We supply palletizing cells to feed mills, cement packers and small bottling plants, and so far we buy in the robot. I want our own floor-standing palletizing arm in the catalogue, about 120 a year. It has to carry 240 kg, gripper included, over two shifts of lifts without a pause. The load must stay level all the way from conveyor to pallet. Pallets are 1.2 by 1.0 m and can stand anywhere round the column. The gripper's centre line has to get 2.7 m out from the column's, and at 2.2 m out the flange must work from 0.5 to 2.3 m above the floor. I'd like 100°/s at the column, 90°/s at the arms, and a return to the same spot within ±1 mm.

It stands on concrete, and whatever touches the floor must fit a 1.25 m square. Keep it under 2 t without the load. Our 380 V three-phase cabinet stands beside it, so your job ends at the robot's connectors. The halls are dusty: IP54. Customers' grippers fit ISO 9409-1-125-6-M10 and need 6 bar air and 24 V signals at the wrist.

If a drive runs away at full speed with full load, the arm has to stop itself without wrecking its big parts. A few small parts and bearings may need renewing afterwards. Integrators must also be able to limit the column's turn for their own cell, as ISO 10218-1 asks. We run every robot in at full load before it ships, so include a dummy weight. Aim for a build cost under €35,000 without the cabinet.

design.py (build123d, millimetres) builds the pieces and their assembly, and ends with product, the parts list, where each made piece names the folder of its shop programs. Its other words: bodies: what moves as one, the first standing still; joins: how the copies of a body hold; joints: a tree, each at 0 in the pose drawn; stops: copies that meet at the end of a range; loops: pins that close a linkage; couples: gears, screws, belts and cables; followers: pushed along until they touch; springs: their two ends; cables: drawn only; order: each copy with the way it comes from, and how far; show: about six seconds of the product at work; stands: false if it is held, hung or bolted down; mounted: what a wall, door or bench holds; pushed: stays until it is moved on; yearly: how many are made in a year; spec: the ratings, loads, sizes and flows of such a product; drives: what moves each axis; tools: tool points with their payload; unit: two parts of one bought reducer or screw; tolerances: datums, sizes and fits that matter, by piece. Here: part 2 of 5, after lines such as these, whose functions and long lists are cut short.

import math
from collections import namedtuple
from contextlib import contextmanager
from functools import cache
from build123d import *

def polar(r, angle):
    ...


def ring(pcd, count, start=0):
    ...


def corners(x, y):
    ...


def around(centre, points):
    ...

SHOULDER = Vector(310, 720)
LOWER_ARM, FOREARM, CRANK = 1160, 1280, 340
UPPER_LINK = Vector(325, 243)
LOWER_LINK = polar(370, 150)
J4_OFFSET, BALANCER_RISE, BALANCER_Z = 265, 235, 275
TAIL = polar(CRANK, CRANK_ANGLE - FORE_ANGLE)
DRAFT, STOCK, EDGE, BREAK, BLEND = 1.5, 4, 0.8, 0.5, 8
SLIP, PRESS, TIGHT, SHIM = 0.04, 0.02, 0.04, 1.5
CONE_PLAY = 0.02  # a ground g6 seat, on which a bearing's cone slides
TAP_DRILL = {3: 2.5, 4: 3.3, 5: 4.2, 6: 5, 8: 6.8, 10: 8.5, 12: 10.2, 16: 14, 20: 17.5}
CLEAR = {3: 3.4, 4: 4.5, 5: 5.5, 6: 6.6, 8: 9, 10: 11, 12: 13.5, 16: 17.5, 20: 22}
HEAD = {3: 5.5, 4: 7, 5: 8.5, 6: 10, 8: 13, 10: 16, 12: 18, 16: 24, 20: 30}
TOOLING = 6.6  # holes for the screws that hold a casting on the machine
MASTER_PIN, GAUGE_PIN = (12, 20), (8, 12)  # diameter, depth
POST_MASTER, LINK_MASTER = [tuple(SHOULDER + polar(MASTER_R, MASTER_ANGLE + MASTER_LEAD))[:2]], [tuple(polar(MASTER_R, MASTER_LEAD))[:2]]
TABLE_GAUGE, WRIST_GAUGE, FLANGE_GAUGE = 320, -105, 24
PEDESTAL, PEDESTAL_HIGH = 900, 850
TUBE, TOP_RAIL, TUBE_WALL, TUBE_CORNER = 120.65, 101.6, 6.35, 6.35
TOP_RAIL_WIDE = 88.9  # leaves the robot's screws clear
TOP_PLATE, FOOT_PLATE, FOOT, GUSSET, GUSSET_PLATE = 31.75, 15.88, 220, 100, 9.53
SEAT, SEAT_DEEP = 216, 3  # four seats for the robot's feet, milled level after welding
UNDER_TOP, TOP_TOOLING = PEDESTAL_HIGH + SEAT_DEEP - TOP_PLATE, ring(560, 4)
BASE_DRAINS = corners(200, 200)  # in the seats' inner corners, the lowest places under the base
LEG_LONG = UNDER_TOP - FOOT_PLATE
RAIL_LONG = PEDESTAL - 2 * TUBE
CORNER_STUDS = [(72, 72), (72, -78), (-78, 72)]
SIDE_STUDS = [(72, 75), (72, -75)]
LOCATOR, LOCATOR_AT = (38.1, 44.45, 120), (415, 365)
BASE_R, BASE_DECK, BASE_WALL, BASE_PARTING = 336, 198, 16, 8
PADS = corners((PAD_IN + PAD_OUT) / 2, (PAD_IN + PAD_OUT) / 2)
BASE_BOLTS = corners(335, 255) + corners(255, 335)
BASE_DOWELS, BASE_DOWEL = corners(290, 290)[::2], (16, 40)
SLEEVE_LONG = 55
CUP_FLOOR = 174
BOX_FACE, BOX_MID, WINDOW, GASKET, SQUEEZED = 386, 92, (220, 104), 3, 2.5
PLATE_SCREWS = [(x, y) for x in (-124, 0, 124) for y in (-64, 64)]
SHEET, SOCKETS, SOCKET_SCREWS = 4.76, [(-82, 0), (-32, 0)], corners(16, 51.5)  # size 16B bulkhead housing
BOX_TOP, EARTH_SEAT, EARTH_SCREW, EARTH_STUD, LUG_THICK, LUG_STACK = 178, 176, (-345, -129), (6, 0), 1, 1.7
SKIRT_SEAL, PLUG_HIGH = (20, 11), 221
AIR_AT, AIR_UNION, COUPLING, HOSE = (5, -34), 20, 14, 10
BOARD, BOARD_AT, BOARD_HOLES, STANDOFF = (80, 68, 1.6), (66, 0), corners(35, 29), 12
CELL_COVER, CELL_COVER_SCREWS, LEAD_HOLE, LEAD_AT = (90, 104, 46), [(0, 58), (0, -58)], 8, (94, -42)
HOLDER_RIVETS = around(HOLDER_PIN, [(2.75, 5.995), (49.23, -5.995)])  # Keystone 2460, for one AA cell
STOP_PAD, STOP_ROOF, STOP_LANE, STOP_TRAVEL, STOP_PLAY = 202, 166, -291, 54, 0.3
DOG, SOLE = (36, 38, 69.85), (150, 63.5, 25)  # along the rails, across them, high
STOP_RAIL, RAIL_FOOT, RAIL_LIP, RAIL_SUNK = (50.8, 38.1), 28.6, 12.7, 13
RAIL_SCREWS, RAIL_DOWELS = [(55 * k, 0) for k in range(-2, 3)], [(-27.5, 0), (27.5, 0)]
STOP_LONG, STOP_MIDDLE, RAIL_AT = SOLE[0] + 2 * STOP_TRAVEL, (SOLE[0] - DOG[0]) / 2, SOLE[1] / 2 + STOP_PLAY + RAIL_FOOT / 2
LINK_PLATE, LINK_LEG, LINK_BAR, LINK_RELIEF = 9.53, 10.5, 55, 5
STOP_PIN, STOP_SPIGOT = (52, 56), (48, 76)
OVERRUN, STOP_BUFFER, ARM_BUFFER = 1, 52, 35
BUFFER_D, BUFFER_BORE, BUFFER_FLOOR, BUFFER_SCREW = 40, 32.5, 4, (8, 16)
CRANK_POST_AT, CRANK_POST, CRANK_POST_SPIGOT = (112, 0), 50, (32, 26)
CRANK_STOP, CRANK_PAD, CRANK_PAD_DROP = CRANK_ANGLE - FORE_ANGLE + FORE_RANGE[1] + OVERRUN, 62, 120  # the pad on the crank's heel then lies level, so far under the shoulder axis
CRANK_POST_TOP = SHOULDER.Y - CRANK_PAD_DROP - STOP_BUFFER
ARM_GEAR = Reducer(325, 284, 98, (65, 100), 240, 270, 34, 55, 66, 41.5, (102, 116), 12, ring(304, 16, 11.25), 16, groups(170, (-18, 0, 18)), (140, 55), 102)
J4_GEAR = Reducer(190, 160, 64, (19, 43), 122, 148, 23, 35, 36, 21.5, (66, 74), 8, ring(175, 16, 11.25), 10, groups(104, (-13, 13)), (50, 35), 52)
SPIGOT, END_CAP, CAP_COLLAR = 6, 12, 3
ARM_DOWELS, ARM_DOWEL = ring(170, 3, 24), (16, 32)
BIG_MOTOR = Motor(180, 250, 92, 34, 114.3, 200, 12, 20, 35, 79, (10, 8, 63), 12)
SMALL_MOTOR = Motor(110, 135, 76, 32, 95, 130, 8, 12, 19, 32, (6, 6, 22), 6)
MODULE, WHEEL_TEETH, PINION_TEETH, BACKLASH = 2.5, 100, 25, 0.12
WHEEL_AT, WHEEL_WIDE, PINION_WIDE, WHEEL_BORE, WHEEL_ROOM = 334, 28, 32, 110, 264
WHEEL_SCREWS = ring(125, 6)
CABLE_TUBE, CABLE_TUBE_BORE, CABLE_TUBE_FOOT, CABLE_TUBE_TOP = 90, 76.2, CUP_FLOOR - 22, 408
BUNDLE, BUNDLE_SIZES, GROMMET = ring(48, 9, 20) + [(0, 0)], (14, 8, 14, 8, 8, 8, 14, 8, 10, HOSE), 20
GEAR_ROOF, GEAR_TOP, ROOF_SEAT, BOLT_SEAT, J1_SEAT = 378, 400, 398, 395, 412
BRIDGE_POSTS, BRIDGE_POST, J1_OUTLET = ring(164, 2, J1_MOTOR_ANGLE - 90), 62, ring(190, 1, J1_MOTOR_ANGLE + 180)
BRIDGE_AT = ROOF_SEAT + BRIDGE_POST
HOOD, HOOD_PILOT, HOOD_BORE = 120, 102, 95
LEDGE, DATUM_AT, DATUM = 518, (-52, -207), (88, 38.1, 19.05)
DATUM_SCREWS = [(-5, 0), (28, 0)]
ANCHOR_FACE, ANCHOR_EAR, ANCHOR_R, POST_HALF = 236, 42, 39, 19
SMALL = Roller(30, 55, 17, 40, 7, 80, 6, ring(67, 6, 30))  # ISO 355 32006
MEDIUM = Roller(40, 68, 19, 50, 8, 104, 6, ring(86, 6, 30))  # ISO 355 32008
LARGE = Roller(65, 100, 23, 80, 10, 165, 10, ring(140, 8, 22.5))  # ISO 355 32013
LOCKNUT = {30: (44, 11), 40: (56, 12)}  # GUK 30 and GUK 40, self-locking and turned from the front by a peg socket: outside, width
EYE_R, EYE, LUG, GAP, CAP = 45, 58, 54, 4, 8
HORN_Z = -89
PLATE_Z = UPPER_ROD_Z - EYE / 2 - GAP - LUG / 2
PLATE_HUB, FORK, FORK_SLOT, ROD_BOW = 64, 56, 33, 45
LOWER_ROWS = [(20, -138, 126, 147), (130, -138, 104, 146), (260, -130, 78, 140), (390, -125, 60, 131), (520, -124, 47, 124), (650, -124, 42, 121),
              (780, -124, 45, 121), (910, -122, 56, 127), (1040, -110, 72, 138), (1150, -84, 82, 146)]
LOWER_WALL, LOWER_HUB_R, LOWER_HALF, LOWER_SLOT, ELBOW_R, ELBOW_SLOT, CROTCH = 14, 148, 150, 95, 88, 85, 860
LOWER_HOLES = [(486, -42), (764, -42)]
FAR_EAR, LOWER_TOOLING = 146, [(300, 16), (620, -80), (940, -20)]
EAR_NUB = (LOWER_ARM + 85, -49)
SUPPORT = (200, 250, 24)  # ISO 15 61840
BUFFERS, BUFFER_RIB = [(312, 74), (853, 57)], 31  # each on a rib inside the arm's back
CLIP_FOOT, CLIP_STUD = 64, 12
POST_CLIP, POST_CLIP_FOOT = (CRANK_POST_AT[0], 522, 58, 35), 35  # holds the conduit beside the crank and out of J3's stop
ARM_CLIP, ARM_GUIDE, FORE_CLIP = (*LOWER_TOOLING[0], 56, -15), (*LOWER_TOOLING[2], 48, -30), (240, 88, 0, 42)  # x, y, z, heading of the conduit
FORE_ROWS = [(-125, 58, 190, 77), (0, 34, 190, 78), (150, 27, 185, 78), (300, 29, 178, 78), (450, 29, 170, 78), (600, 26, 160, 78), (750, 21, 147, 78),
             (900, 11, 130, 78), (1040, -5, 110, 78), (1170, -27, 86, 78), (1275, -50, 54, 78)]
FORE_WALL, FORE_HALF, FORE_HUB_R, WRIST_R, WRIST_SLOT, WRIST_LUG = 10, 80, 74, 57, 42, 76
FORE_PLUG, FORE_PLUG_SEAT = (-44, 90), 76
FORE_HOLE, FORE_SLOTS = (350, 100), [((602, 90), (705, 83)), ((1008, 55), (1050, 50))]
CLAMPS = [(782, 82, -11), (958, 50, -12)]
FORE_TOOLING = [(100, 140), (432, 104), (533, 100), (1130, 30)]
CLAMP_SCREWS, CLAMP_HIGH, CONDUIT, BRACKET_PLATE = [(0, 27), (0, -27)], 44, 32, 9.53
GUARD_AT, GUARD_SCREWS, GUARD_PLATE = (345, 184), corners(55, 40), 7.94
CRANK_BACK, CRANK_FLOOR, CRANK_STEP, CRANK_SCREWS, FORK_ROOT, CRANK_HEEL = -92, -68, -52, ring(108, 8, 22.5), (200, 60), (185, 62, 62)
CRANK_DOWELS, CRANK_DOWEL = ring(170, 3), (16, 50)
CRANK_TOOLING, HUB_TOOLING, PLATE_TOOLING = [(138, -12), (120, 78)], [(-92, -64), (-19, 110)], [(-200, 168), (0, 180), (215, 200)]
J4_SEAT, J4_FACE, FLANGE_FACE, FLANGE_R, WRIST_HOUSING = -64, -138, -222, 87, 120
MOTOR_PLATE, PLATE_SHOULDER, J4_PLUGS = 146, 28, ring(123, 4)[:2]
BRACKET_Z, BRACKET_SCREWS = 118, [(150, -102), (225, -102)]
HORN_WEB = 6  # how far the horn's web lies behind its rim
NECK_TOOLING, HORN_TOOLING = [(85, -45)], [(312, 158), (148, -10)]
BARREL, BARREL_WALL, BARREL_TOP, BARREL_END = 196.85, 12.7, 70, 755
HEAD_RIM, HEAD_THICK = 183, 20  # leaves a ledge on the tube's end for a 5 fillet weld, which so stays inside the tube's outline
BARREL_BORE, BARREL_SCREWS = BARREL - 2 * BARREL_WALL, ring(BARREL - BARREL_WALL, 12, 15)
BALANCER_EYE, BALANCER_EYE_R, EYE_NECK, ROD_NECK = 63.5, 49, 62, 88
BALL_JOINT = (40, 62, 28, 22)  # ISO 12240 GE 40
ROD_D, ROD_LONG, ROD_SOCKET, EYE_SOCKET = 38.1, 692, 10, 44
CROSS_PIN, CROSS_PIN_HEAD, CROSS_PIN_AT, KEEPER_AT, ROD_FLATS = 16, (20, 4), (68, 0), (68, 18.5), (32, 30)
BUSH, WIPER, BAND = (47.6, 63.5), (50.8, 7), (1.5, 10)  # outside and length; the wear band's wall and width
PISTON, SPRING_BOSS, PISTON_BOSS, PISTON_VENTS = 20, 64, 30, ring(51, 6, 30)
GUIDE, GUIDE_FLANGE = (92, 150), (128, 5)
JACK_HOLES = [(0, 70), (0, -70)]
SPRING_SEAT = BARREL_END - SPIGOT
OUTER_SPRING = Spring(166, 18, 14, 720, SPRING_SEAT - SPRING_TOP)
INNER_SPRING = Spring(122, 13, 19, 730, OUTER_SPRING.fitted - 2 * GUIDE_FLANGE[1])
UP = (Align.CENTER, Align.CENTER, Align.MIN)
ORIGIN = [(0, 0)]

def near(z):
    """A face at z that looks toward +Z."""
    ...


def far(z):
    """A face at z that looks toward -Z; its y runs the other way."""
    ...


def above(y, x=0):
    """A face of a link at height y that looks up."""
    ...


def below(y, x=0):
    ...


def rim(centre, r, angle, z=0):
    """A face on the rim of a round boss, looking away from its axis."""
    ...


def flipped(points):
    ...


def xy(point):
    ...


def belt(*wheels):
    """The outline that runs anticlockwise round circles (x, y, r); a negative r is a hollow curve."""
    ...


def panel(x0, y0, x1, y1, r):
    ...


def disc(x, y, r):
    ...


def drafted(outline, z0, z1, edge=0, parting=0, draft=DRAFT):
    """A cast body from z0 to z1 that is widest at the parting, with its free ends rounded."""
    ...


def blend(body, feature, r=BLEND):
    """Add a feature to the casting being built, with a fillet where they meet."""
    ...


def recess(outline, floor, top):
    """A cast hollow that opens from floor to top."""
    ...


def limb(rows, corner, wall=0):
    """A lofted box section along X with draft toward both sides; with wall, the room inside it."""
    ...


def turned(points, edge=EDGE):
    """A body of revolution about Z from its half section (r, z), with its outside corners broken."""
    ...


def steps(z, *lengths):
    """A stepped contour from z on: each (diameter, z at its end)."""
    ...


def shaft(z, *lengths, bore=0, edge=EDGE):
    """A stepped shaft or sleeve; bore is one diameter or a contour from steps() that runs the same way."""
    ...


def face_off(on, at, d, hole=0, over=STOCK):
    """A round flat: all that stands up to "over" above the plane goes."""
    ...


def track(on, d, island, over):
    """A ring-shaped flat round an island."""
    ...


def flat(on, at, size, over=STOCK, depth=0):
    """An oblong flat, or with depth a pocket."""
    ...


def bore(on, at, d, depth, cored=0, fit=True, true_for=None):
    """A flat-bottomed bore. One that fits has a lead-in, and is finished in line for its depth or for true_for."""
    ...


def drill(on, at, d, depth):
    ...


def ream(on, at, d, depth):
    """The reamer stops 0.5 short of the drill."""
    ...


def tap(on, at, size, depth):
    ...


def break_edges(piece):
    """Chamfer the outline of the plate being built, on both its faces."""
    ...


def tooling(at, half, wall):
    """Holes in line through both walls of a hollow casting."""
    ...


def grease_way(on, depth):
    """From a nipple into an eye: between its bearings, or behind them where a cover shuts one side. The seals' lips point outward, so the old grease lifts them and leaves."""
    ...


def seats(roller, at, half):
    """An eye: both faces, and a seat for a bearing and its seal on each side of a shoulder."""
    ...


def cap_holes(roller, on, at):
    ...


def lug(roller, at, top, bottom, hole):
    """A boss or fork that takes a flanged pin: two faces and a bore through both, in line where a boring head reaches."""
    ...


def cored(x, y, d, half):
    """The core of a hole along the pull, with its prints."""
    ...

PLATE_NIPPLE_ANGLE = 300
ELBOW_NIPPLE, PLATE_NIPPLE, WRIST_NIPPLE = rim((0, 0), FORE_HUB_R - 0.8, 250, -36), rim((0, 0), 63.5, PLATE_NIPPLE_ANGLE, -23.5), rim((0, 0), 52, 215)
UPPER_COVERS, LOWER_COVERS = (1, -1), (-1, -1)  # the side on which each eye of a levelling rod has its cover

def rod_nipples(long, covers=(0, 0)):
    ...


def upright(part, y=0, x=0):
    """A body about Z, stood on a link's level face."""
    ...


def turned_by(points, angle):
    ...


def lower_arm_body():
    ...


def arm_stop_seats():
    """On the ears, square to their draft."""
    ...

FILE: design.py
@cache
def lower_arm_core():
    with BuildPart() as core:
        add(limb(LOWER_ROWS[1:-1], 14, LOWER_WALL))
        add(drafted(panel(0, -200, 215, 200, 10), -160, 160), mode=Mode.SUBTRACT)
        for x, y, z, _ in (ARM_CLIP, ARM_GUIDE):
            add(drafted(disc(x, y, 18), z + CLIP_FOOT, LOWER_HALF, 2, parting=LOWER_HALF, draft=5), mode=Mode.SUBTRACT)
        for x, y in BUFFERS:
            add(drafted(belt((x - 25, y, BUFFER_RIB), (x + 25, y, BUFFER_RIB)), -LOWER_HALF, LOWER_HALF, draft=0), mode=Mode.SUBTRACT)
        add(drafted(panel(100, -75, 240, 60, 20), -80, 80))
        add(drafted(belt((-210, -160, 45), (122, -160, 45), (185, 170, 45), (-210, 170, 45)), -LOWER_SLOT, LOWER_SLOT, 36))
        with BuildPart():
            add(drafted(belt((CROTCH + 34, -140, 45), (1270, -140, 45), (1270, 110, 45), (CROTCH + 105, 110, 45)), -ELBOW_SLOT - 1, ELBOW_SLOT + 1))
            with BuildSketch(Plane.XZ):
                add(belt((CROTCH + 30, -38, 30), (1030, 55 - ELBOW_SLOT, 55), (1330, 30 - ELBOW_SLOT, 30), (1330, ELBOW_SLOT - 30, 30), (1030, ELBOW_SLOT - 55, 55), (CROTCH + 30, 38, 30)))
            extrude(amount=200, both=True, mode=Mode.INTERSECT)
        add(drafted(disc(0, 0, 66), 0, 190))
        add(drafted(disc(0, 0, 118), -190, 0))
        add(cored(LOWER_ARM, 0, 62, 190))
        for x, y in LOWER_HOLES:
            add(cored(x, y, 60, 150))
    return core.part


def make_lower_arm():
    elbow = [(LOWER_ARM, 0)]
    with BuildPart() as arm:
        add(lower_arm_body())
        add(lower_arm_core(), mode=Mode.SUBTRACT)
        face_off(near(LOWER_HALF), ORIGIN, 2 * LOWER_HUB_R + 4, hole=120)
        bore(near(LOWER_HALF), ORIGIN, ARM_GEAR.spigot[0], 56, cored=120)
        tap(near(LOWER_HALF), ARM_GEAR.bolts, ARM_GEAR.bolt, 38)
        ream(near(LOWER_HALF), ARM_DOWELS, ARM_DOWEL[0], ARM_DOWEL[1] / 2 + 1)
        face_off(far(-FAR_EAR), ORIGIN, 2 * LOWER_HUB_R + 4, hole=224)
        bore(far(-FAR_EAR), ORIGIN, SUPPORT[1] - TIGHT, SUPPORT[2] + 10, cored=224)
        for on in (near(LOWER_HALF), far(-LOWER_HALF)):
            face_off(on, elbow, 2 * ELBOW_R + 4, hole=60)
            bore(on, elbow, LARGE.collar, LOWER_HALF - ELBOW_SLOT + 1, cored=60)
            cap_holes(LARGE, on, elbow)
        for x, y in BUFFERS:
            tap(above(y, x), ORIGIN, *BUFFER_SCREW)
        for on in arm_stop_seats():
            tap(on, ORIGIN, *BUFFER_SCREW)
        tooling(LOWER_TOOLING, 140, 75)
        tap(near(140), [ARM_CLIP[:2], ARM_GUIDE[:2]], 8, 32)
        drill(near(LOWER_HALF - 14), [EAR_NUB], 8, 14)
        ream(far(-FAR_EAR), flipped(LINK_MASTER), *MASTER_PIN)
    return arm.part


def guard_seat():
    return above(GUARD_AT[1], GUARD_AT[0])


def clamp_holes():
    return [p for x, y, angle in CLAMPS for p in around((x, y), turned_by(CLAMP_SCREWS, angle))]


@cache
def forearm_body():
    with BuildPart() as body:
        add(limb(FORE_ROWS, 13))
        add(drafted(disc(0, 0, FORE_HUB_R), -FORE_HALF - STOCK, FORE_HALF + STOCK, 3))
        add(drafted(disc(FOREARM, 0, WRIST_R + 2), -FORE_HALF - STOCK, FORE_HALF + STOCK, 3))
        add(drafted(belt((*xy(TAIL), 44), (-20, 12, 60), (-112, 168, 18), (-285, 318, -195)), 2 - FORK, FORK - 2, 8))
        blend(body, drafted(disc(*xy(TAIL), EYE_R + 5), -FORK - STOCK, FORK + STOCK, 3))
        add(drafted(belt((20, 20, 48), (130, 58, 30), (20, 80, 40)), -75, 75, 10))
        with Locations(GUARD_AT):
            add(drafted(panel(-72, -14, 72, 0, 3), -56, 56, draft=0))  # formed by a core
        for x, y, angle in CLAMPS:
            with Locations(Pos(x, y) * Rot(0, 0, angle)):
                add(drafted(panel(-17, -40, 17, 40, 8), FORE_HALF - 8, FORE_HALF + 3))
    return body.part


@cache
def forearm_core():
    with BuildPart() as core:
        add(limb(FORE_ROWS[:-1], 6, FORE_WALL))
        add(drafted(disc(0, 0, FORE_HUB_R + 4), -90, 90), mode=Mode.SUBTRACT)
        add(drafted(panel(-200, 0, -82, 250, 10), -90, 90), mode=Mode.SUBTRACT)
        add(drafted(disc(*FORE_CLIP[:2], 15), -FORE_HALF, -CLIP_FOOT, 2, draft=5, parting=-FORE_HALF), mode=Mode.SUBTRACT)
        add(drafted(belt((1222, -90, 25), (1370, -90, 25), (1370, 120, 25), (1236, 120, 25)), -WRIST_SLOT, WRIST_SLOT, 12))
        add(drafted(belt((-400, -60, 30), (-116, -60, 30), (-162, 220, 30), (-400, 220, 30)), -FORK_SLOT, FORK_SLOT, 8))
        add(drafted(panel(140, -10, 250, 70, 15), -34, 34, 12))  # cable entry
        add(cored(0, 0, LARGE.outer - 17, 115))
        add(cored(*FORE_HOLE, 54, 115))
        for a, b in FORE_SLOTS:
            add(drafted(belt((*a, 25), (*b, 25)), -115, 115))
    return core.part


def make_forearm():
    with BuildPart() as arm:
        add(forearm_body())
        add(forearm_core(), mode=Mode.SUBTRACT)
        seats(LARGE, ORIGIN, FORE_HALF)
        for roller, at, half, slot in ((MEDIUM, (FOREARM, 0), FORE_HALF, WRIST_SLOT), (SMALL, xy(TAIL), FORK, FORK_SLOT)):
            lug(roller, [at], half, -half, half - slot + 1)
            cap_holes(roller, near(half), [at])
            cap_holes(roller, far(-half), flipped([at]))
        face_off(near(FORE_HALF), [c[:2] for c in CLAMPS], 92, over=3)
        tap(near(FORE_HALF), clamp_holes(), 8, 16)
        tooling(FORE_TOOLING, FORE_HALF, 16)
        tap(guard_seat(), GUARD_SCREWS, 6, 20)
        tap(far(-FORE_HALF), flipped([FORE_CLIP[:2]]), 8, 19)
        face_off(near(FORE_PLUG_SEAT), [FORE_PLUG], 16, over=3)
        tap(near(FORE_PLUG_SEAT), [FORE_PLUG], 6, 12)
        grease_way(ELBOW_NIPPLE, 29)
    return arm.part


@cache
def crank_body():
    with BuildPart() as body:
        add(drafted(disc(0, 0, 124), CRANK_BACK + 3, -44, 4, parting=-44))
        add(drafted(disc(0, 0, 102), CRANK_BACK - STOCK, -80))
        blend(body, drafted(belt((55, -35, 50), (84, 15, 36), (45, 55, 48)), -70, 10, 6), 4)
        add(drafted(belt((70, 14, 72), (238, -76, -84), (CRANK, 0, 42), CRANK_HEEL), -20, 20, 7))
        add(drafted(belt((CRANK, 0, 44), (*FORK_ROOT, 54), (238, -76, -82)), 2 - FORK, FORK - 2, 9))
        blend(body, drafted(disc(CRANK, 0, EYE_R + 5), -FORK - STOCK, FORK + STOCK, 3))
        half = CRANK_PAD / 2
        with Locations(Rot(0, 0, -CRANK_STOP) * Pos(CRANK_POST_AT[0] - SHOULDER.X, -CRANK_PAD_DROP)):  # meets J3's buffer
            add(drafted(panel(-half, 0, half, half, 4), -half, half, 2))
    return body.part


@cache
def crank_core():
    with BuildPart() as core:
        add(drafted(disc(0, 0, 82), CRANK_STEP, 45, 6))
        add(drafted(disc(0, 0, 74), CRANK_FLOOR + STOCK, 0, 3))
        add(drafted(disc(0, 0, 28), CRANK_BACK - 30, 0))
        for angle in (-80, -190):
            add(drafted(belt((*xy(polar(66, angle)), 32), (*xy(polar(80, angle)), 30)), CRANK_STEP + 2, 45, 5))
        add(cored(*FORK_ROOT, 40, 80))
        add(drafted(belt((262, -70, 20), (410, -70, 20), (410, 120, 20), (306, 120, 20)), -FORK_SLOT, FORK_SLOT, 6))
    return core.part


def make_crank():
    pin = [(CRANK, 0)]
    with BuildPart() as crank:
        add(crank_body())
        add(crank_core(), mode=Mode.SUBTRACT)
        face_off(far(CRANK_BACK), ORIGIN, 208, hole=48)
        bore(far(CRANK_BACK), ORIGIN, 70, SPIGOT + 2, cored=48)
        drill(far(CRANK_BACK), CRANK_SCREWS, CLEAR[16], CRANK_FLOOR + STOCK - CRANK_BACK + 1)
        tap(far(CRANK_BACK), ARM_GEAR.bolts, ARM_GEAR.bolt, 27)
        ream(far(CRANK_BACK), CRANK_DOWELS, CRANK_DOWEL[0], CRANK_DOWEL[1] / 2 + 1)
        face_off(near(CRANK_FLOOR), CRANK_SCREWS, 26)
        lug(SMALL, pin, FORK, -FORK, FORK - FORK_SLOT + 1)
        cap_holes(SMALL, near(FORK), pin)
        cap_holes(SMALL, far(-FORK), pin)
        drill(near(20), CRANK_TOOLING, TOOLING, 42)
        drill(near(-44), HUB_TOOLING, TOOLING, 45)
        ream(far(2 - FORK), flipped(LINK_MASTER), *MASTER_PIN)
    return crank.part


@cache
def rod_body(long, bow=0):
    """A rod of I section with an eye at each end; bow sets its middle back."""
    def edges(half):
        if bow:
            return [(x, bow - half - 300, -300) for x in (280, long - 280)], [(x, bow - 300, 300 + half) for x in (long - 280, 280)]
        return [(x, -half - 200, -200) for x in (72, long - 72)], [(x, half + 200, -200) for x in (long - 72, 72)]

    under, over = edges(36)
    with BuildPart() as rod:
        add(drafted(belt((0, 0, 42), *under, (long, 0, 42), *over), -22, 22, 6))
        if bow:
            under, over = edges(22)
            hollow = belt((100, 0.4 * bow, 22), *under, (long - 100, 0.4 * bow, 22), *over)
        else:
            hollow = panel(72, -23, long - 72, 23, 14)
        for side in (1, -1):
            add(recess(hollow, 9 * side, 23 * side), mode=Mode.SUBTRACT)
        for x in (0, long):
            blend(rod, drafted(belt((x, 0, EYE_R + 1), (x + math.copysign(10, 1 - x), 0, EYE_R + 1)), -EYE / 2 - STOCK, EYE / 2 + STOCK, 3))
    return rod.part


def rod_cores(long):
    return [cored(x, 0, SMALL.outer - 12, 55) for x in (0, long)]


def rod_grease_ways(long, covers=(0, 0)):
    for on in rod_nipples(long, covers):
        grease_way(on, 24)


def make_upper_rod():
    eyes = [(0, 0), (FOREARM, 0)]
    with BuildPart() as rod:
        add(rod_body(FOREARM))
        add(rod_cores(FOREARM), mode=Mode.SUBTRACT)
        seats(SMALL, eyes, EYE / 2)
        cap_holes(SMALL, near(EYE / 2), eyes[:1])
        cap_holes(SMALL, far(-EYE / 2), eyes[1:])
        rod_grease_ways(FOREARM, UPPER_COVERS)
    return rod.part


def make_lower_rod():
    """From the drive rod's pattern; the bow takes it over the turntable's cheek when the arm lies forward."""
    eyes = [(0, 0), (LOWER_ARM, 0)]
    with BuildPart() as rod:
        add(rod_body(LOWER_ARM, ROD_BOW))
        add(rod_cores(LOWER_ARM), mode=Mode.SUBTRACT)
        seats(SMALL, eyes, EYE / 2)
        cap_holes(SMALL, far(-EYE / 2), eyes)
        rod_grease_ways(LOWER_ARM, LOWER_COVERS)
    return rod.part


def make_drive_rod():
    with BuildPart() as rod:
        add(rod_body(LOWER_ARM, ROD_BOW))
        add(rod_cores(LOWER_ARM), mode=Mode.SUBTRACT)
        seats(SMALL, [(0, 0), (LOWER_ARM, 0)], EYE / 2)
        rod_grease_ways(LOWER_ARM)
    return rod.part


@cache
def elbow_plate_body():
    def outline(less):
        return belt((0, 0, 62 - less), (489, -299, -500 - less), (*xy(UPPER_LINK), 40 - less), (-10, 830, -600 - less), (*xy(LOWER_LINK), 40 - less))

    with BuildPart() as plate:
        add(drafted(outline(0), -23, 23, 6))
        for side in (1, -1):
            add(recess(outline(16), 8 * side, 24 * side), mode=Mode.SUBTRACT)
        for end in (UPPER_LINK, LOWER_LINK):
            add(drafted(disc(*xy(end), EYE_R), -LUG / 2 - STOCK, LUG / 2 + STOCK, 3))
        add(drafted(disc(0, 0, 57), -PLATE_HUB / 2 - STOCK, PLATE_HUB / 2 + STOCK, 3))
        add(drafted(panel(40, -9, 64, 9, 3), 1 - PLATE_HUB / 2, 0, 2).rotate(Axis.Z, PLATE_NIPPLE_ANGLE))  # the nipple's pad
    return plate.part


def elbow_plate_cores():
    return [cored(0, 0, MEDIUM.outer - 12, 58), *[cored(x, 130, 62, 40) for x in (-112, 118)]]


def make_elbow_plate():
    with BuildPart() as plate:
        add(elbow_plate_body())
        add(elbow_plate_cores(), mode=Mode.SUBTRACT)
        seats(MEDIUM, ORIGIN, PLATE_HUB / 2)
        lug(SMALL, [xy(UPPER_LINK), xy(LOWER_LINK)], LUG / 2, -LUG / 2, LUG / 2 + 1)
        cap_holes(MEDIUM, far(-PLATE_HUB / 2), ORIGIN)
        cap_holes(SMALL, far(-LUG / 2), flipped([xy(UPPER_LINK)]))
        cap_holes(SMALL, near(LUG / 2), [xy(LOWER_LINK)])
        drill(near(8), PLATE_TOOLING, TOOLING, 17)
        grease_way(PLATE_NIPPLE, 33)
    return plate.part

@cache
def wrist_casting():
    horn_in, horn_out = HORN_Z + 21, HORN_Z - 11
    with BuildPart() as wrist:
        add(upright(shaft(J4_FACE - STOCK, (208, -128), (2 * WRIST_HOUSING, -82), (168, J4_SEAT - 4), edge=3), x=J4_OFFSET))
        add(upright(drafted(belt((128, -BRACKET_Z + 12, 15), (250, -BRACKET_Z + 12, 15), (322, 72, 30), (120, 76, 26)), -124, -85, 3, parting=-105)))
        add(drafted(belt((0, 0, 46), (130, -100, 22), (200, -100, 14), (125, 50, -78)), -30, 30, 8))
        blend(wrist, drafted(disc(0, 0, 52), -WRIST_LUG / 2 - STOCK, WRIST_LUG / 2 + STOCK, 3))
        with BuildPart():
            add(drafted(belt((120, -92, 18), (330, -92, 18), (*xy(UPPER_LINK + Vector(-6, 0)), 39), (170, 230, -100), (175, 20, 66)), horn_out, horn_in, 7, parting=HORN_Z))
            add(horn_window(), mode=Mode.SUBTRACT)
            add(recess(belt((146, -40, 22), (314, -40, 22), (318, 160, 23), (170, 230, -114), (175, 20, 52)), horn_in - HORN_WEB, horn_in + 1), mode=Mode.SUBTRACT)
        blend(wrist, drafted(disc(*xy(UPPER_LINK), EYE_R), HORN_Z - LUG / 2 - STOCK, HORN_Z + LUG / 2 + STOCK, 3, parting=HORN_Z))
        add(wrist_cores(), mode=Mode.SUBTRACT)
    return wrist.part


def horn_window():
    return drafted(belt((185, -60, 18), (302, -60, 18), (302, 110, 17), (200, 10, 30)), HORN_Z - 16, HORN_Z + 26)


def wrist_cores():
    housing = shaft(J4_FACE - 30, (J4_GEAR.pilot - 10, J4_FACE + PLATE_SHOULDER - STOCK), (MOTOR_PLATE - 10, J4_SEAT + 30), edge=2)
    return [upright(housing, x=J4_OFFSET), cored(0, 0, MEDIUM.outer - 12, 65)]


def make_wrist():
    under, horn = below(J4_FACE, J4_OFFSET), [xy(UPPER_LINK)]
    with BuildPart() as wrist:
        add(wrist_casting())
        seats(MEDIUM, ORIGIN, WRIST_LUG / 2)
        lug(SMALL, horn, HORN_Z + LUG / 2, HORN_Z - LUG / 2, LUG / 2 + 1)
        cap_holes(SMALL, near(HORN_Z + LUG / 2), horn)
        flat(near(BRACKET_Z), [(188, -104)], (190, 64))
        tap(near(BRACKET_Z), BRACKET_SCREWS, 8, 14)
        face_off(under, ORIGIN, 214, hole=142)
        bore(under, ORIGIN, J4_GEAR.pilot, PLATE_SHOULDER, cored=MOTOR_PLATE - 12)
        bore(under.offset(-PLATE_SHOULDER), ORIGIN, MOTOR_PLATE, J4_SEAT - J4_FACE - PLATE_SHOULDER - 3, cored=MOTOR_PLATE - 12)
        tap(under, J4_GEAR.screws, J4_GEAR.screw, 19)
        drill(near(30), NECK_TOOLING, TOOLING, 62)
        drill(near(HORN_Z + 21), HORN_TOOLING, TOOLING, 34)
        grease_way(WRIST_NIPPLE, 23)
        ream(far(-WRIST_HOUSING), [(J4_OFFSET, -WRIST_GAUGE)], *GAUGE_PIN)
    return wrist.part


# Pedestal: a weldment of S235 tube and plate, with a top of S355


def tube(wide, high, long):
    with BuildPart() as piece:
        with BuildSketch():
            RectangleRounded(wide, high, TUBE_CORNER)
            Rectangle(wide - 2 * TUBE_WALL, high - 2 * TUBE_WALL, mode=Mode.SUBTRACT)
        extrude(amount=long / 2, both=True)
        drill(Plane.YZ.offset(wide / 2), ORIGIN, 6, TUBE_WALL + 1)  # vent
    return piece.part


def make_leg():
    return tube(TUBE, TUBE, LEG_LONG)


def make_bottom_rail():
    return tube(TUBE, TUBE, RAIL_LONG)


def make_top_rail():
    return tube(TOP_RAIL_WIDE, TOP_RAIL, RAIL_LONG)


def plate(outline, thick, holes=(), d=0):
    with BuildPart() as piece:
        with BuildSketch():
            add(outline)
            if holes:
                with Locations(*holes):
                    Circle(d / 2, mode=Mode.SUBTRACT)
        extrude(amount=thick)
    return piece.part


def square(side, r):
    return panel(-side / 2, -side / 2, side / 2, side / 2, r)


def make_top_plate():
    """The M20 threads are 1.4 diameters long, and stronger than their screws."""
    thick = TOP_PLATE - SEAT_DEEP
    with BuildPart() as top:
        add(plate(square(PEDESTAL, TUBE_CORNER), TOP_PLATE))
        break_edges(top)
        drill(near(TOP_PLATE), TOP_TOOLING, TOOLING, TOP_PLATE + 1)
        flat(near(thick), PADS, (SEAT, SEAT), over=SEAT_DEEP)
        tap(near(thick), BASE_BOLTS, 20, thick + 5)
        tap(near(thick), BASE_DRAINS, 12, thick + 4)
        track(near(thick), 2 * BASE_R, 2 * (BASE_R - SKIRT_SEAL[0] - 4), SEAT_DEEP)  # for the skirt's seal
        ream(near(thick), flipped(BASE_DOWELS), BASE_DOWEL[0] - 0.03, BASE_DOWEL[1] / 2 + 1)
    return top.part


def make_corner_foot():
    return plate(square(FOOT, 8), FOOT_PLATE, CORNER_STUDS, 18)


def make_side_foot():
    return plate(square(FOOT, 8), FOOT_PLATE, SIDE_STUDS, 18)


def make_gusset():
    with BuildPart() as gusset:
        with BuildSketch():
            Polygon((12, 0), (GUSSET, 0), (GUSSET, 3), (3, GUSSET), (0, GUSSET), (0, 12), align=None)
        extrude(amount=GUSSET_PLATE)
    return gusset.part


def make_locating_block():
    """Guides the base toward its dowels as the crane lowers it."""
    with BuildPart() as block:
        Box(*LOCATOR)
    return block.part


# Base and turntable fittings


def make_bolt_sleeve():
    return shaft(0, (34, SLEEVE_LONG), bore=21)


def make_cable_tube():
    return shaft(CABLE_TUBE_FOOT - CUP_FLOOR, (CABLE_TUBE + 2 * TIGHT, 0), (98, 96), (CABLE_TUBE, CABLE_TUBE_TOP - CUP_FLOOR), bore=CABLE_TUBE_BORE)


def make_stop_pin():
    """Meets the stop dog at either end of J1's turn. Where a cell sets stops of its own, this pin and the buffer beside it meet those."""
    with BuildPart() as pin:
        add(shaft(2 - STOP_SPIGOT[1], (STOP_SPIGOT[0] + TIGHT, 0), STOP_PIN))
        tap(far(2 - STOP_SPIGOT[1]), ORIGIN, 12, 22)
    return pin.part


def make_stop_dog():
    """Its long sole runs under the rails' lips and keeps it upright."""
    with BuildPart() as dog:
        with Locations((STOP_MIDDLE, 0)):
            Box(*SOLE[:2], DOG[2], align=UP)
        flat(near(STOP_RAIL[1]), [(DOG[0] / 2 + 64, 0)], (128, 90), over=DOG[2] - STOP_RAIL[1])
        flat(near(SOLE[2]), [(STOP_MIDDLE, side * (DOG[1] / 2 + 14)) for side in (1, -1)], (SOLE[0] + 26, 28), over=DOG[2] - SOLE[2])
    return dog.part


def make_stop_rail():
    """One lip lies over the dog's sole, the other over a leg of the link."""
    wide, high = STOP_RAIL
    with BuildPart() as rail:
        with Locations((0, (wide - RAIL_FOOT) / 2 - RAIL_LIP)):
            Box(STOP_LONG - 2 * STOP_PLAY, wide, high, align=UP)
        for side, under in ((1, SOLE[2] + STOP_PLAY), (-1, LINK_PLATE + 2 * STOP_PLAY)):
            flat(far(under), [(0, side * (RAIL_FOOT / 2 + 14))], (STOP_LONG + 26, 28), over=under)
        ream(near(high), RAIL_DOWELS, BASE_DOWEL[0], high + 2)  # right through, to be reamed with the base
        drill(near(high), RAIL_SCREWS, CLEAR[12], high + 1)
        bore(near(high), RAIL_SCREWS, 20, RAIL_SUNK, cored=CLEAR[12], fit=False)
    return rail.part


def make_stop_link():
    """Annealed, so that it stretches 40% before it necks. The dog pushes one end bar while the rails hold the other."""
    long, wide = STOP_LONG / 2, RAIL_AT + RAIL_FOOT / 2 + 2 * STOP_PLAY
    with BuildPart() as link:
        with BuildSketch():
            RectangleRounded(2 * (long + LINK_BAR), 2 * (wide + LINK_LEG), 20)
            Rectangle(2 * long, 2 * wide, mode=Mode.SUBTRACT)
            with Locations(*corners(long, wide - LINK_RELIEF)):
                Circle(LINK_RELIEF, mode=Mode.SUBTRACT)
        extrude(amount=LINK_PLATE)
    return link.part


def make_buffer_post():
    d, deep = CRANK_POST_SPIGOT
    seat_r = POST_CLIP[2] - POST_CLIP_FOOT
    clip_seat = rim((0, 0), seat_r, -90, POST_CLIP[1] - J1_SEAT)  # the post is pressed in with this seat toward J2's cheek
    with BuildPart() as post:
        add(shaft(-deep, (d + TIGHT, 0), (CRANK_POST, CRANK_POST_TOP - J1_SEAT)))
        tap(near(CRANK_POST_TOP - J1_SEAT), ORIGIN, *BUFFER_SCREW)
        face_off(clip_seat, ORIGIN, 24, over=CRANK_POST / 2 - seat_r)
        tap(clip_seat, ORIGIN, 8, CLIP_STUD + 1)
    return post.part


def crush_tube(high):
    """Stands on its floor, which one screw holds down. One of each bar is crushed on the press as a proof."""
    with BuildPart() as buffer:
        add(shaft(0, (BUFFER_D, high), bore=BUFFER_BORE, edge=BREAK))
        add(shaft(0, (BUFFER_BORE + 2, BUFFER_FLOOR), bore=CLEAR[BUFFER_SCREW[0]], edge=0))
    return buffer.part


def make_stop_buffer():
    return crush_tube(STOP_BUFFER)


def make_arm_buffer():
    return crush_tube(ARM_BUFFER)


def make_cable_hood():
    """Turns with the turntable and shuts the J1 tube's mouth. The bridge holds it down on its gasket, and the grommet seals its roof."""
    top = BRIDGE_AT - J1_SEAT
    return shaft(-3, (HOOD_PILOT - 0.2, SQUEEZED), (HOOD, top), bore=steps(-3, (HOOD_BORE, top - GROMMET / 2), (CABLE_TUBE_BORE, top)))


def make_hood_gasket():
    return plate(disc(0, 0, HOOD / 2), GASKET, ORIGIN, HOOD_PILOT + 0.4)


def make_bridge_post():
    return shaft(0, (22, BRIDGE_POST), bore=CLEAR[8], edge=0)


def make_cable_bridge():
    """Grips the harness over the J1 tube, so that it twists below the bridge and not at the plugs."""
    with BuildPart() as bridge:
        add(plate(belt((*BRIDGE_POSTS[0], 14), (0, 0, 52), (*BRIDGE_POSTS[1], 14), (0, 0, 52)), BRACKET_PLATE, BRIDGE_POSTS, CLEAR[8]))
        Cylinder(CABLE_TUBE_BORE / 2, BRACKET_PLATE, align=UP, mode=Mode.SUBTRACT)
    return bridge.part


def make_datum_pad():
    with BuildPart() as pad:
        Box(*DATUM, align=UP)
        drill(near(DATUM[2]), DATUM_SCREWS, CLEAR[6], DATUM[2] + 1)
        bore(near(DATUM[2]), DATUM_SCREWS, 11, 7, cored=CLEAR[6], fit=False)
    return pad.part


def teeth(count):
    """The outline of an involute gear of 20 degrees, with a tooth on the X axis."""
    pitch = MODULE * count / 2
    base, root, tip = pitch * math.cos(math.radians(20)), pitch - 1.25 * MODULE, pitch + MODULE

    def half(r):
        lean = math.acos(min(base / r, 1))
        return math.degrees((math.pi * MODULE / 2 - BACKLASH) / (2 * pitch) + math.tan(math.radians(20)) - math.radians(20) - math.tan(lean) + lean)

    start = max(base, root)
    with BuildLine() as tooth:
        for way in (-1, 1):
            ThreePointArc(*[polar(r, way * half(r)) for r in (start, (start + tip) / 2, tip)])
            if start > root:
                Line(polar(root, way * half(start)), polar(start, way * half(start)))
        Line(polar(tip, -half(tip)), polar(tip, half(tip)))
        Line(polar(root, half(start)), polar(root, 360 / count - half(start)))
    return Face(Wire([edge.rotate(Axis.Z, 360 * k / count) for k in range(count) for edge in tooth.edges()]))


def lead_in_bore(d, long):
    return turned([(0, 0), (d / 2 + EDGE, 0), (d / 2, EDGE), (d / 2, long - EDGE), (d / 2 + EDGE, long), (0, long)], 0)


def make_j1_wheel():
    with BuildPart() as wheel:
        extrude(teeth(WHEEL_TEETH), amount=WHEEL_WIDE, dir=(0, 0, 1))
        add(lead_in_bore(WHEEL_BORE, WHEEL_WIDE), mode=Mode.SUBTRACT)
        drill(near(WHEEL_WIDE), WHEEL_SCREWS, CLEAR[8], WHEEL_WIDE + 1)
    return wheel.part


def keyway(motor, z0, z1):
    wide, high, _ = motor.key
    return Solid.make_box(motor.shaft / 2 + high * 0.4, wide, z1 - z0, Plane((0, -wide / 2, z0)))


PINION_LONG, PINION_HUB = BIG_MOTOR.shaft_long - 3, 52


def make_j1_pinion():
    with BuildPart() as pinion:
        extrude(teeth(PINION_TEETH), amount=PINION_WIDE, dir=(0, 0, 1))
        add(shaft(PINION_WIDE - 2, (PINION_HUB, PINION_LONG)))
        add(lead_in_bore(BIG_MOTOR.shaft, PINION_LONG), mode=Mode.SUBTRACT)
        add(keyway(BIG_MOTOR, 0, PINION_LONG), mode=Mode.SUBTRACT)  # DIN 6885
    return pinion.part


def make_connector_plate():
    with BuildPart() as cover:
        add(plate(panel(-136, -76, 136, 76, 8), SHEET, PLATE_SCREWS, CLEAR[6]))
        with BuildSketch():
            with Locations(*SOCKETS):
                RectangleRounded(35, 86, 3)
            for at, d in ((EARTH_STUD, CLEAR[6]), (AIR_AT, AIR_UNION + 0.5), (LEAD_AT, LEAD_HOLE)):
                with Locations(at):
                    Circle(d / 2)
        extrude(amount=SHEET, mode=Mode.SUBTRACT)
        tap(near(SHEET), [p for s in SOCKETS for p in around(s, SOCKET_SCREWS)] + around(BOARD_AT, CELL_COVER_SCREWS), 4, SHEET + 2)
        ream(near(SHEET), around(BOARD_AT, BOARD_HOLES), 4.2, SHEET + 1)
    return cover.part


def make_gasket():
    with BuildPart() as gasket:
        add(plate(panel(-136, -76, 136, 76, 8), GASKET, PLATE_SCREWS, CLEAR[6]))
        with BuildSketch():
            RectangleRounded(*WINDOW, 12)
        extrude(amount=GASKET, mode=Mode.SUBTRACT)
    return gasket.part


def make_battery_board():
    with BuildPart() as board:
        add(plate(panel(-BOARD[0] / 2, -BOARD[1] / 2, BOARD[0] / 2, BOARD[1] / 2, 3), BOARD[2], BOARD_HOLES, 3.2))
        with Locations(*HOLDER_RIVETS):
            Cylinder(1.32, BOARD[2], align=UP, mode=Mode.SUBTRACT)
    return board.part


def make_crank_hub():
    thick = LOWER_HALF + CRANK_BACK
    seat = LOWER_HALF - FAR_EAR + 10  # the two reducers fix width and axis, so the hub floats in the bearing and its shoulder stands 1 short
    with BuildPart() as hub:
        add(shaft(0, (212, seat - 1), (SUPPORT[0] - SLIP, seat + SUPPORT[2] + 1), (SUPPORT[0] - 2, thick), (70 - SLIP, thick + SPIGOT), bore=steps(0, (ARM_GEAR.spigot[0], SPIGOT + CAP_COLLAR + 1), (44, thick + SPIGOT))))
        drill(far(0), ARM_GEAR.bolts, CLEAR[ARM_GEAR.bolt], thick + 1)
        ream(far(0), ARM_DOWELS, ARM_DOWEL[0], ARM_DOWEL[1] / 2 + 1)
        tap(near(thick), CRANK_SCREWS, 16, 27)
        ream(near(thick), CRANK_DOWELS, CRANK_DOWEL[0] - 0.03, thick + 2)  # right through, to be reamed with the crank; the dowels are tight here and slide there
    return hub.part


def end_cap_blank(gear):
    return shaft(-CAP_COLLAR, (gear.bore + 8, 0), (gear.bore - SLIP, END_CAP))


def end_cap(gear):
    """Sealed into a reducer's output side with retaining compound. It holds the plug where the old grease leaves after passing the discs and bearings."""
    with BuildPart() as cap:
        add(end_cap_blank(gear))
        tap(far(-CAP_COLLAR), ORIGIN, 8, CAP_COLLAR + END_CAP + 3)
    return cap.part


def make_shoulder_end_cap():
    return end_cap(ARM_GEAR)


def make_j4_end_cap():
    return end_cap(J4_GEAR)


# Pins, stubs and caps of the passive pivots. Each lies with its flange's underside at z = 0.


def flanged(roller, body, thick, end_thread=0):
    with BuildPart() as piece:
        add(body)
        drill(near(thick), roller.screws, CLEAR[roller.screw], thick + 1)
        if end_thread:
            tap(near(body.bounding_box().max.Z), ORIGIN, end_thread, 1.8 * end_thread)
    return piece.part


def inset(roller):
    """How far inside an eye's face its bearing stands."""
    return roller.seal + 1


PIN_REACH = LUG + GAP + EYE
RELIEF = 3


def rod_journals():
    """A rod pin's tip, its thread and relief, then the seat of its cones and the collar of its seal."""
    nut = inset(SMALL) - PIN_REACH
    return nut - LOCKNUT[30][1] - 1, (SMALL.bore, nut), (SMALL.bore - 2.4, nut + RELIEF), (SMALL.bore - CONE_PLAY, -LUG - GAP - inset(SMALL)), (SMALL.collar - SLIP, 0)


def make_rod_pin():
    """Overhung from a lug. It slides through both cones on anti-fretting paste, and the locknut clamps them."""
    return flanged(SMALL, shaft(*rod_journals(), (SMALL.cap, CAP)), CAP, 8)


def make_post_pin():
    """Pressed into the turntable's post, and drawn home by a screw."""
    nut = GAP + EYE - inset(SMALL)
    with BuildPart() as pin:
        add(shaft(2 - LUG, (SMALL.collar + TIGHT, 0), (52, GAP - 1), (SMALL.collar - SLIP, GAP + inset(SMALL)), (SMALL.bore + PRESS, nut - RELIEF), (SMALL.bore - 2.4, nut), (SMALL.bore, nut + LOCKNUT[30][1] + 1)))
        tap(far(2 - LUG), ORIGIN, 12, 22)
    return pin.part


def cover(roller):
    return flanged(roller, turned([(0, CAP), (0, 5), (roller.outer / 2 - 3, 5), (roller.outer / 2 - 3, -4), (roller.outer / 2 - SLIP, -4), (roller.outer / 2 - SLIP, 0), (roller.cap / 2, 0), (roller.cap / 2, CAP)]), CAP)


def make_rod_cover():
    return cover(SMALL)


def make_plate_cover():
    return cover(MEDIUM)


# The drive rod's bearings thrust outward, and the ears of its forks are too slender to hold them. So a screw through the middle of each cap
# draws the cap's floor onto a shim on the pin's tip, and pin and cap keep the preload as one shaft
SLEEVE_FLOOR, FORK_TIE = 6, 10
WRIST_PIN_SHORT = 10


def fork_journals(roller, half, eye, short):
    """A fork pin's tip, so far short of the second ear's outside, then the seat of its cones and the collar of its seal."""
    return short - 2 * half, (roller.bore - CONE_PLAY, eye / 2 - inset(roller) - half), (roller.collar - SLIP, 0)


def fork_pin(roller, half, eye, short, head):
    """Slides through a fork and both cones of the eye in it, on anti-fretting paste; its tip enters the sleeve cap in the other ear, which clamps the cones."""
    return flanged(roller, shaft(*fork_journals(roller, half, eye, short), (roller.cap, head)), head)


def sleeve_cap(roller, half, eye):
    """Presses on the second bearing, as far as its shims let it."""
    end = eye / 2 - inset(roller) - half - SHIM
    return flanged(roller, shaft(end, (roller.collar - SLIP, 0), (roller.cap, CAP), bore=steps(end, (roller.bore, -SLEEVE_FLOOR), (0, CAP))), CAP)


def shim(roller):
    """Ground to measure at assembly, between 1 and 2 thick: the gap under the flange with the bearings snug, less 0.05 of preload."""
    with BuildPart() as leaf:
        add(plate(disc(0, 0, roller.cap / 2), SHIM, roller.screws, CLEAR[roller.screw]))
        Cylinder(roller.collar / 2 + 0.5, SHIM, align=UP, mode=Mode.SUBTRACT)
    return leaf.part


def make_fork_shim():
    return shim(SMALL)


def make_tip_shim():
    """Lies on a fork cap's floor, and is ground to measure for 0.05 of preload. The fork shim is then ground to fill the gap under the flange."""
    return plate(disc(0, 0, SMALL.bore / 2 - 0.5), SHIM, ORIGIN, CLEAR[FORK_TIE] + 1)


def make_wrist_shim():
    return shim(MEDIUM)


def make_elbow_shim():
    """Lies between the two stubs, and is ground to measure for 0.05 of preload."""
    return plate(disc(0, 0, STUB_LEAD / 2 - 0.5), SHIM, ORIGIN, STUB_SPIGOT[0] + 1)


WRIST_HEAD = 28


def make_fork_pin():
    with BuildPart() as pin:
        add(fork_pin(SMALL, FORK, EYE, SLEEVE_FLOOR, CAP))
        tap(far(SLEEVE_FLOOR - 2 * FORK), ORIGIN, FORK_TIE, 18)
    return pin.part


def make_fork_cap():
    with BuildPart() as cap:
        add(sleeve_cap(SMALL, FORK, EYE))
        drill(near(CAP), ORIGIN, CLEAR[FORK_TIE], CAP + SLEEVE_FLOOR + 1)
    return cap.part


def make_wrist_pin():
    return fork_pin(MEDIUM, FORE_HALF, WRIST_LUG, WRIST_PIN_SHORT, WRIST_HEAD)


def make_wrist_cap():
    return sleeve_cap(MEDIUM, FORE_HALF, WRIST_LUG)


# The elbow's two stubs meet inside the forearm's hub, and an M20 tie bolt draws them onto their shim with 180 kN. They so make one shaft,
# which keeps the bearings' preload whatever the ears do; its joint would open at 2 kN m, and carries 1.3 at most
STUB_FLANGE, TRUNNION_FLANGE, TRUNNION_SUNK = 14, 18, 10.5
STUB_COLLAR = FORE_HALF - inset(LARGE) - LOWER_HALF
STUB_JOINT, STUB_LEAD, STUB_SPIGOT, TIE_BOLT_SUNK = 20, 61, (40, 14), 20
PLATE_BEARINGS = [-PLATE_Z - LOWER_HALF + side * (PLATE_HUB / 2 - inset(MEDIUM)) for side in (-1, 1)]
STUB_END = PLATE_BEARINGS[1] + LOCKNUT[40][1] + 1


def elbow_stub(flange):
    """From the joint to the outside of the flange."""
    return (STUB_LEAD, STUB_COLLAR - LARGE.wide), (LARGE.bore + PRESS, STUB_COLLAR), (LARGE.collar - SLIP, 0), (LARGE.cap, flange)


def balancer_journal(start):
    middle = BALANCER_Z - start
    return (50, middle - BALL_JOINT[2] / 2), (BALL_JOINT[0] - SLIP / 2, middle + BALL_JOINT[2] / 2 - 1)


def make_trunnion():
    """Its screws' heads are sunk, so that the balancer's barrel passes 8 clear."""
    joint = STUB_JOINT - LOWER_HALF
    tip, journal = joint - STUB_SPIGOT[1], balancer_journal(LOWER_HALF)
    with BuildPart() as trunnion:
        add(shaft(tip, (STUB_SPIGOT[0] - SLIP, joint), *elbow_stub(TRUNNION_FLANGE), (70, 87), *journal))
        drill(near(TRUNNION_FLANGE), LARGE.screws, CLEAR[LARGE.screw], TRUNNION_FLANGE + 1)
        bore(near(TRUNNION_FLANGE), LARGE.screws, 18, TRUNNION_SUNK, cored=CLEAR[LARGE.screw], fit=False)
        tap(near(journal[1][1]), ORIGIN, 16, 29)
        tap(far(tip), ORIGIN, 20, 36)
    return trunnion.part


def make_plate_stub():
    joint, (inner, outer) = SHIM - STUB_JOINT - LOWER_HALF, PLATE_BEARINGS
    hole = steps(joint, (STUB_SPIGOT[0], joint + STUB_SPIGOT[1]), (CLEAR[20], STUB_END - TIE_BOLT_SUNK), (HEAD[20] + 1, STUB_END))
    body = shaft(joint, *elbow_stub(STUB_FLANGE), (MEDIUM.collar - SLIP, inner), (MEDIUM.bore + PRESS, outer - RELIEF), (MEDIUM.bore - 2.4, outer), (MEDIUM.bore, STUB_END), bore=hole)
    return flanged(LARGE, body, STUB_FLANGE)


# Balancer


def make_anchor_pin():
    with BuildPart() as pin:
        add(shaft(2 - ANCHOR_EAR, (44 + TIGHT, 0), (62, 5), *balancer_journal(ANCHOR_FACE)))
        tap(near(balancer_journal(ANCHOR_FACE)[1][1]), ORIGIN, 16, 29)
        tap(far(2 - ANCHOR_EAR), ORIGIN, 12, 22)
    return pin.part


EYE_CAP = (BALL_JOINT[2] / 2, BALANCER_EYE / 2 + 1.25, BALANCER_EYE / 2 + 7.25)


def make_eye_cap():
    return shaft(EYE_CAP[0], (50, EYE_CAP[1]), (68, EYE_CAP[2]), bore=CLEAR[16])


def eye_outline(neck, half):
    with BuildSketch() as outline:
        add(belt((0, 0, BALANCER_EYE_R), (neck, -half + 6, 6), (neck, half - 6, 6)))
        with Locations((neck, 0)):
            Rectangle(20, 2 * BALANCER_EYE_R, align=(Align.MIN, Align.CENTER), mode=Mode.SUBTRACT)
    return outline.face()


def balancer_eye(neck, half):
    with BuildPart() as eye:
        extrude(eye_outline(neck, half), amount=BALANCER_EYE / 2, both=True)
        bore(near(BALANCER_EYE / 2), ORIGIN, BALL_JOINT[1] - TIGHT, (BALANCER_EYE + BALL_JOINT[3]) / 2)
        bore(far(-BALANCER_EYE / 2), ORIGIN, 56, (BALANCER_EYE - BALL_JOINT[3]) / 2 + 1, fit=False)
    return eye.part


def make_barrel_eye():
    return balancer_eye(EYE_NECK, 48)


def make_rod_eye():
    end, back = Plane.YZ.offset(ROD_NECK), far(-BALANCER_EYE / 2)
    with BuildPart() as eye:
        add(balancer_eye(ROD_NECK, 32))
        bore(end, ORIGIN, ROD_D + 2 * SLIP, EYE_SOCKET + 1)
        ream(back, [CROSS_PIN_AT], CROSS_PIN, BALANCER_EYE + 2)
        bore(back, [CROSS_PIN_AT], *CROSS_PIN_HEAD, cored=CROSS_PIN, fit=False)
        tap(back, flipped([KEEPER_AT]), 8, 10)
    return eye.part


def make_cross_pin():
    """Carries the balancer's pull from the rod to its eye, with 34 N/mm2 of shear. Its head holds it one way, and a washer over the head the other."""
    d, high = CROSS_PIN_HEAD
    return shaft(0, (d - 0.5, high), (CROSS_PIN + PRESS, BALANCER_EYE), edge=0.5)


def make_barrel():
    with BuildPart() as barrel:
        add(shaft(-BARREL_END, (BARREL, -BARREL_TOP), bore=BARREL_BORE, edge=0))
        tap(far(-BARREL_END), BARREL_SCREWS, 6, 18)
    return barrel.part


def make_barrel_head():
    with BuildPart() as head:
        add(shaft(-EYE_NECK - HEAD_THICK, (BARREL_BORE - 0.6, -BARREL_TOP), (HEAD_RIM, -EYE_NECK)))
        tap(near(-EYE_NECK), JACK_HOLES, 12, HEAD_THICK + 4)  # for the jack screws, and for breathers in service
    return head.part


COVER_THICK, BUSH_AT = 18, WIPER[1] + 1

def make_barrel_cover():
    z = -BARREL_END - COVER_THICK
    top = z + BUSH_AT + BUSH[1]
    with BuildPart() as lid:
        add(shaft(z, (BARREL, -BARREL_END), (BARREL_BORE - 0.6, -SPRING_SEAT), (SPRING_BOSS + 2 * TIGHT, top), bore=steps(z, (WIPER[0] - TIGHT, z + BUSH_AT), (BUSH[0] - TIGHT, top))))
        drill(far(z), BARREL_SCREWS, CLEAR[6], COVER_THICK + 1)
    return lid.part


def make_balancer_rod():
    """The flats hold it while the spring plate's screw is tightened, and never reach the bush."""
    across, long = ROD_FLATS
    with BuildPart() as rod:
        Cylinder(ROD_D / 2, ROD_LONG, align=UP)
        tap(near(ROD_LONG), ORIGIN, 20, 38)
        for angle in (0, 180):
            flat(rim((0, 0), across / 2, angle, ROD_LONG - 70), ORIGIN, (long, 48), over=(ROD_D - across) / 2)
        ream(rim((0, 0), ROD_D / 2, 0, CROSS_PIN_AT[0] - ROD_NECK + EYE_SOCKET), ORIGIN, CROSS_PIN, ROD_D + 2)
    return rod.part


BAND_SEAT, BAND_AT = BARREL_BORE - 0.2 - 2 * BAND[0], (PISTON - BAND[1]) / 2
BAND_GROOVE = (BAND_SEAT, BAND_AT, BAND_AT + BAND[1] + 0.1)


def piston():
    return shaft(-PISTON_BOSS, (SPRING_BOSS + 2 * TIGHT, 0), (BARREL_BORE - 1.2, PISTON), bore=steps(-PISTON_BOSS, (ROD_D + 0.2, ROD_SOCKET - PISTON_BOSS), (CLEAR[20], -1), (33, PISTON)))


def make_spring_plate():
    """Runs in the barrel on a wear band, so that it shares the side load with the bush."""
    d, z0, z1 = BAND_GROOVE
    with BuildPart() as spring_plate:
        add(piston())
        add(shaft(z0, (BARREL, z1), bore=d, edge=0), mode=Mode.SUBTRACT)
        drill(near(PISTON), PISTON_VENTS, 7, PISTON + PISTON_BOSS + 1)
    return spring_plate.part


def make_spring_guide():
    """One at each end keeps the inner spring straight: at most 280 of it is free, on a mean diameter of 109. Its flange centres the outer one."""
    return shaft(0, GUIDE_FLANGE, GUIDE, bore=SPRING_BOSS)


def coil(spring):
    return shaft(0, (spring.outside, spring.fitted), bore=spring.outside - 2 * spring.wire, edge=0)


def make_outer_spring():
    return coil(OUTER_SPRING)


def make_inner_spring():
    return coil(INNER_SPRING)


# Wrist fittings, tool plate and load

J4_OUTPUT = J4_FACE - J4_GEAR.flange[1]
FLANGE_THICK = J4_OUTPUT - FLANGE_FACE


def make_motor_plate():
    """Pressed into the wrist from below, behind the reducer; its top face carries the motor."""
    shoulder = J4_FACE + PLATE_SHOULDER - J4_SEAT
    with BuildPart() as seat:
        add(shaft(shoulder - 8.5, (J4_GEAR.pilot - 0.4, shoulder), (MOTOR_PLATE + 2 * TIGHT, 0), bore=steps(shoulder - 8.5, (130, -36), (44, -20), (52, -6), (SMALL_MOTOR.pilot, 0))))
        tap(near(0), ring(SMALL_MOTOR.pcd, 4, 45), SMALL_MOTOR.screw, 16)
        drill(near(0), J4_PLUGS, TAP_DRILL[6], 37)  # grease inlet and vent; the outlet is in the end cap, under the reducer
        tap(near(0), J4_PLUGS, 6, 12)
    return seat.part
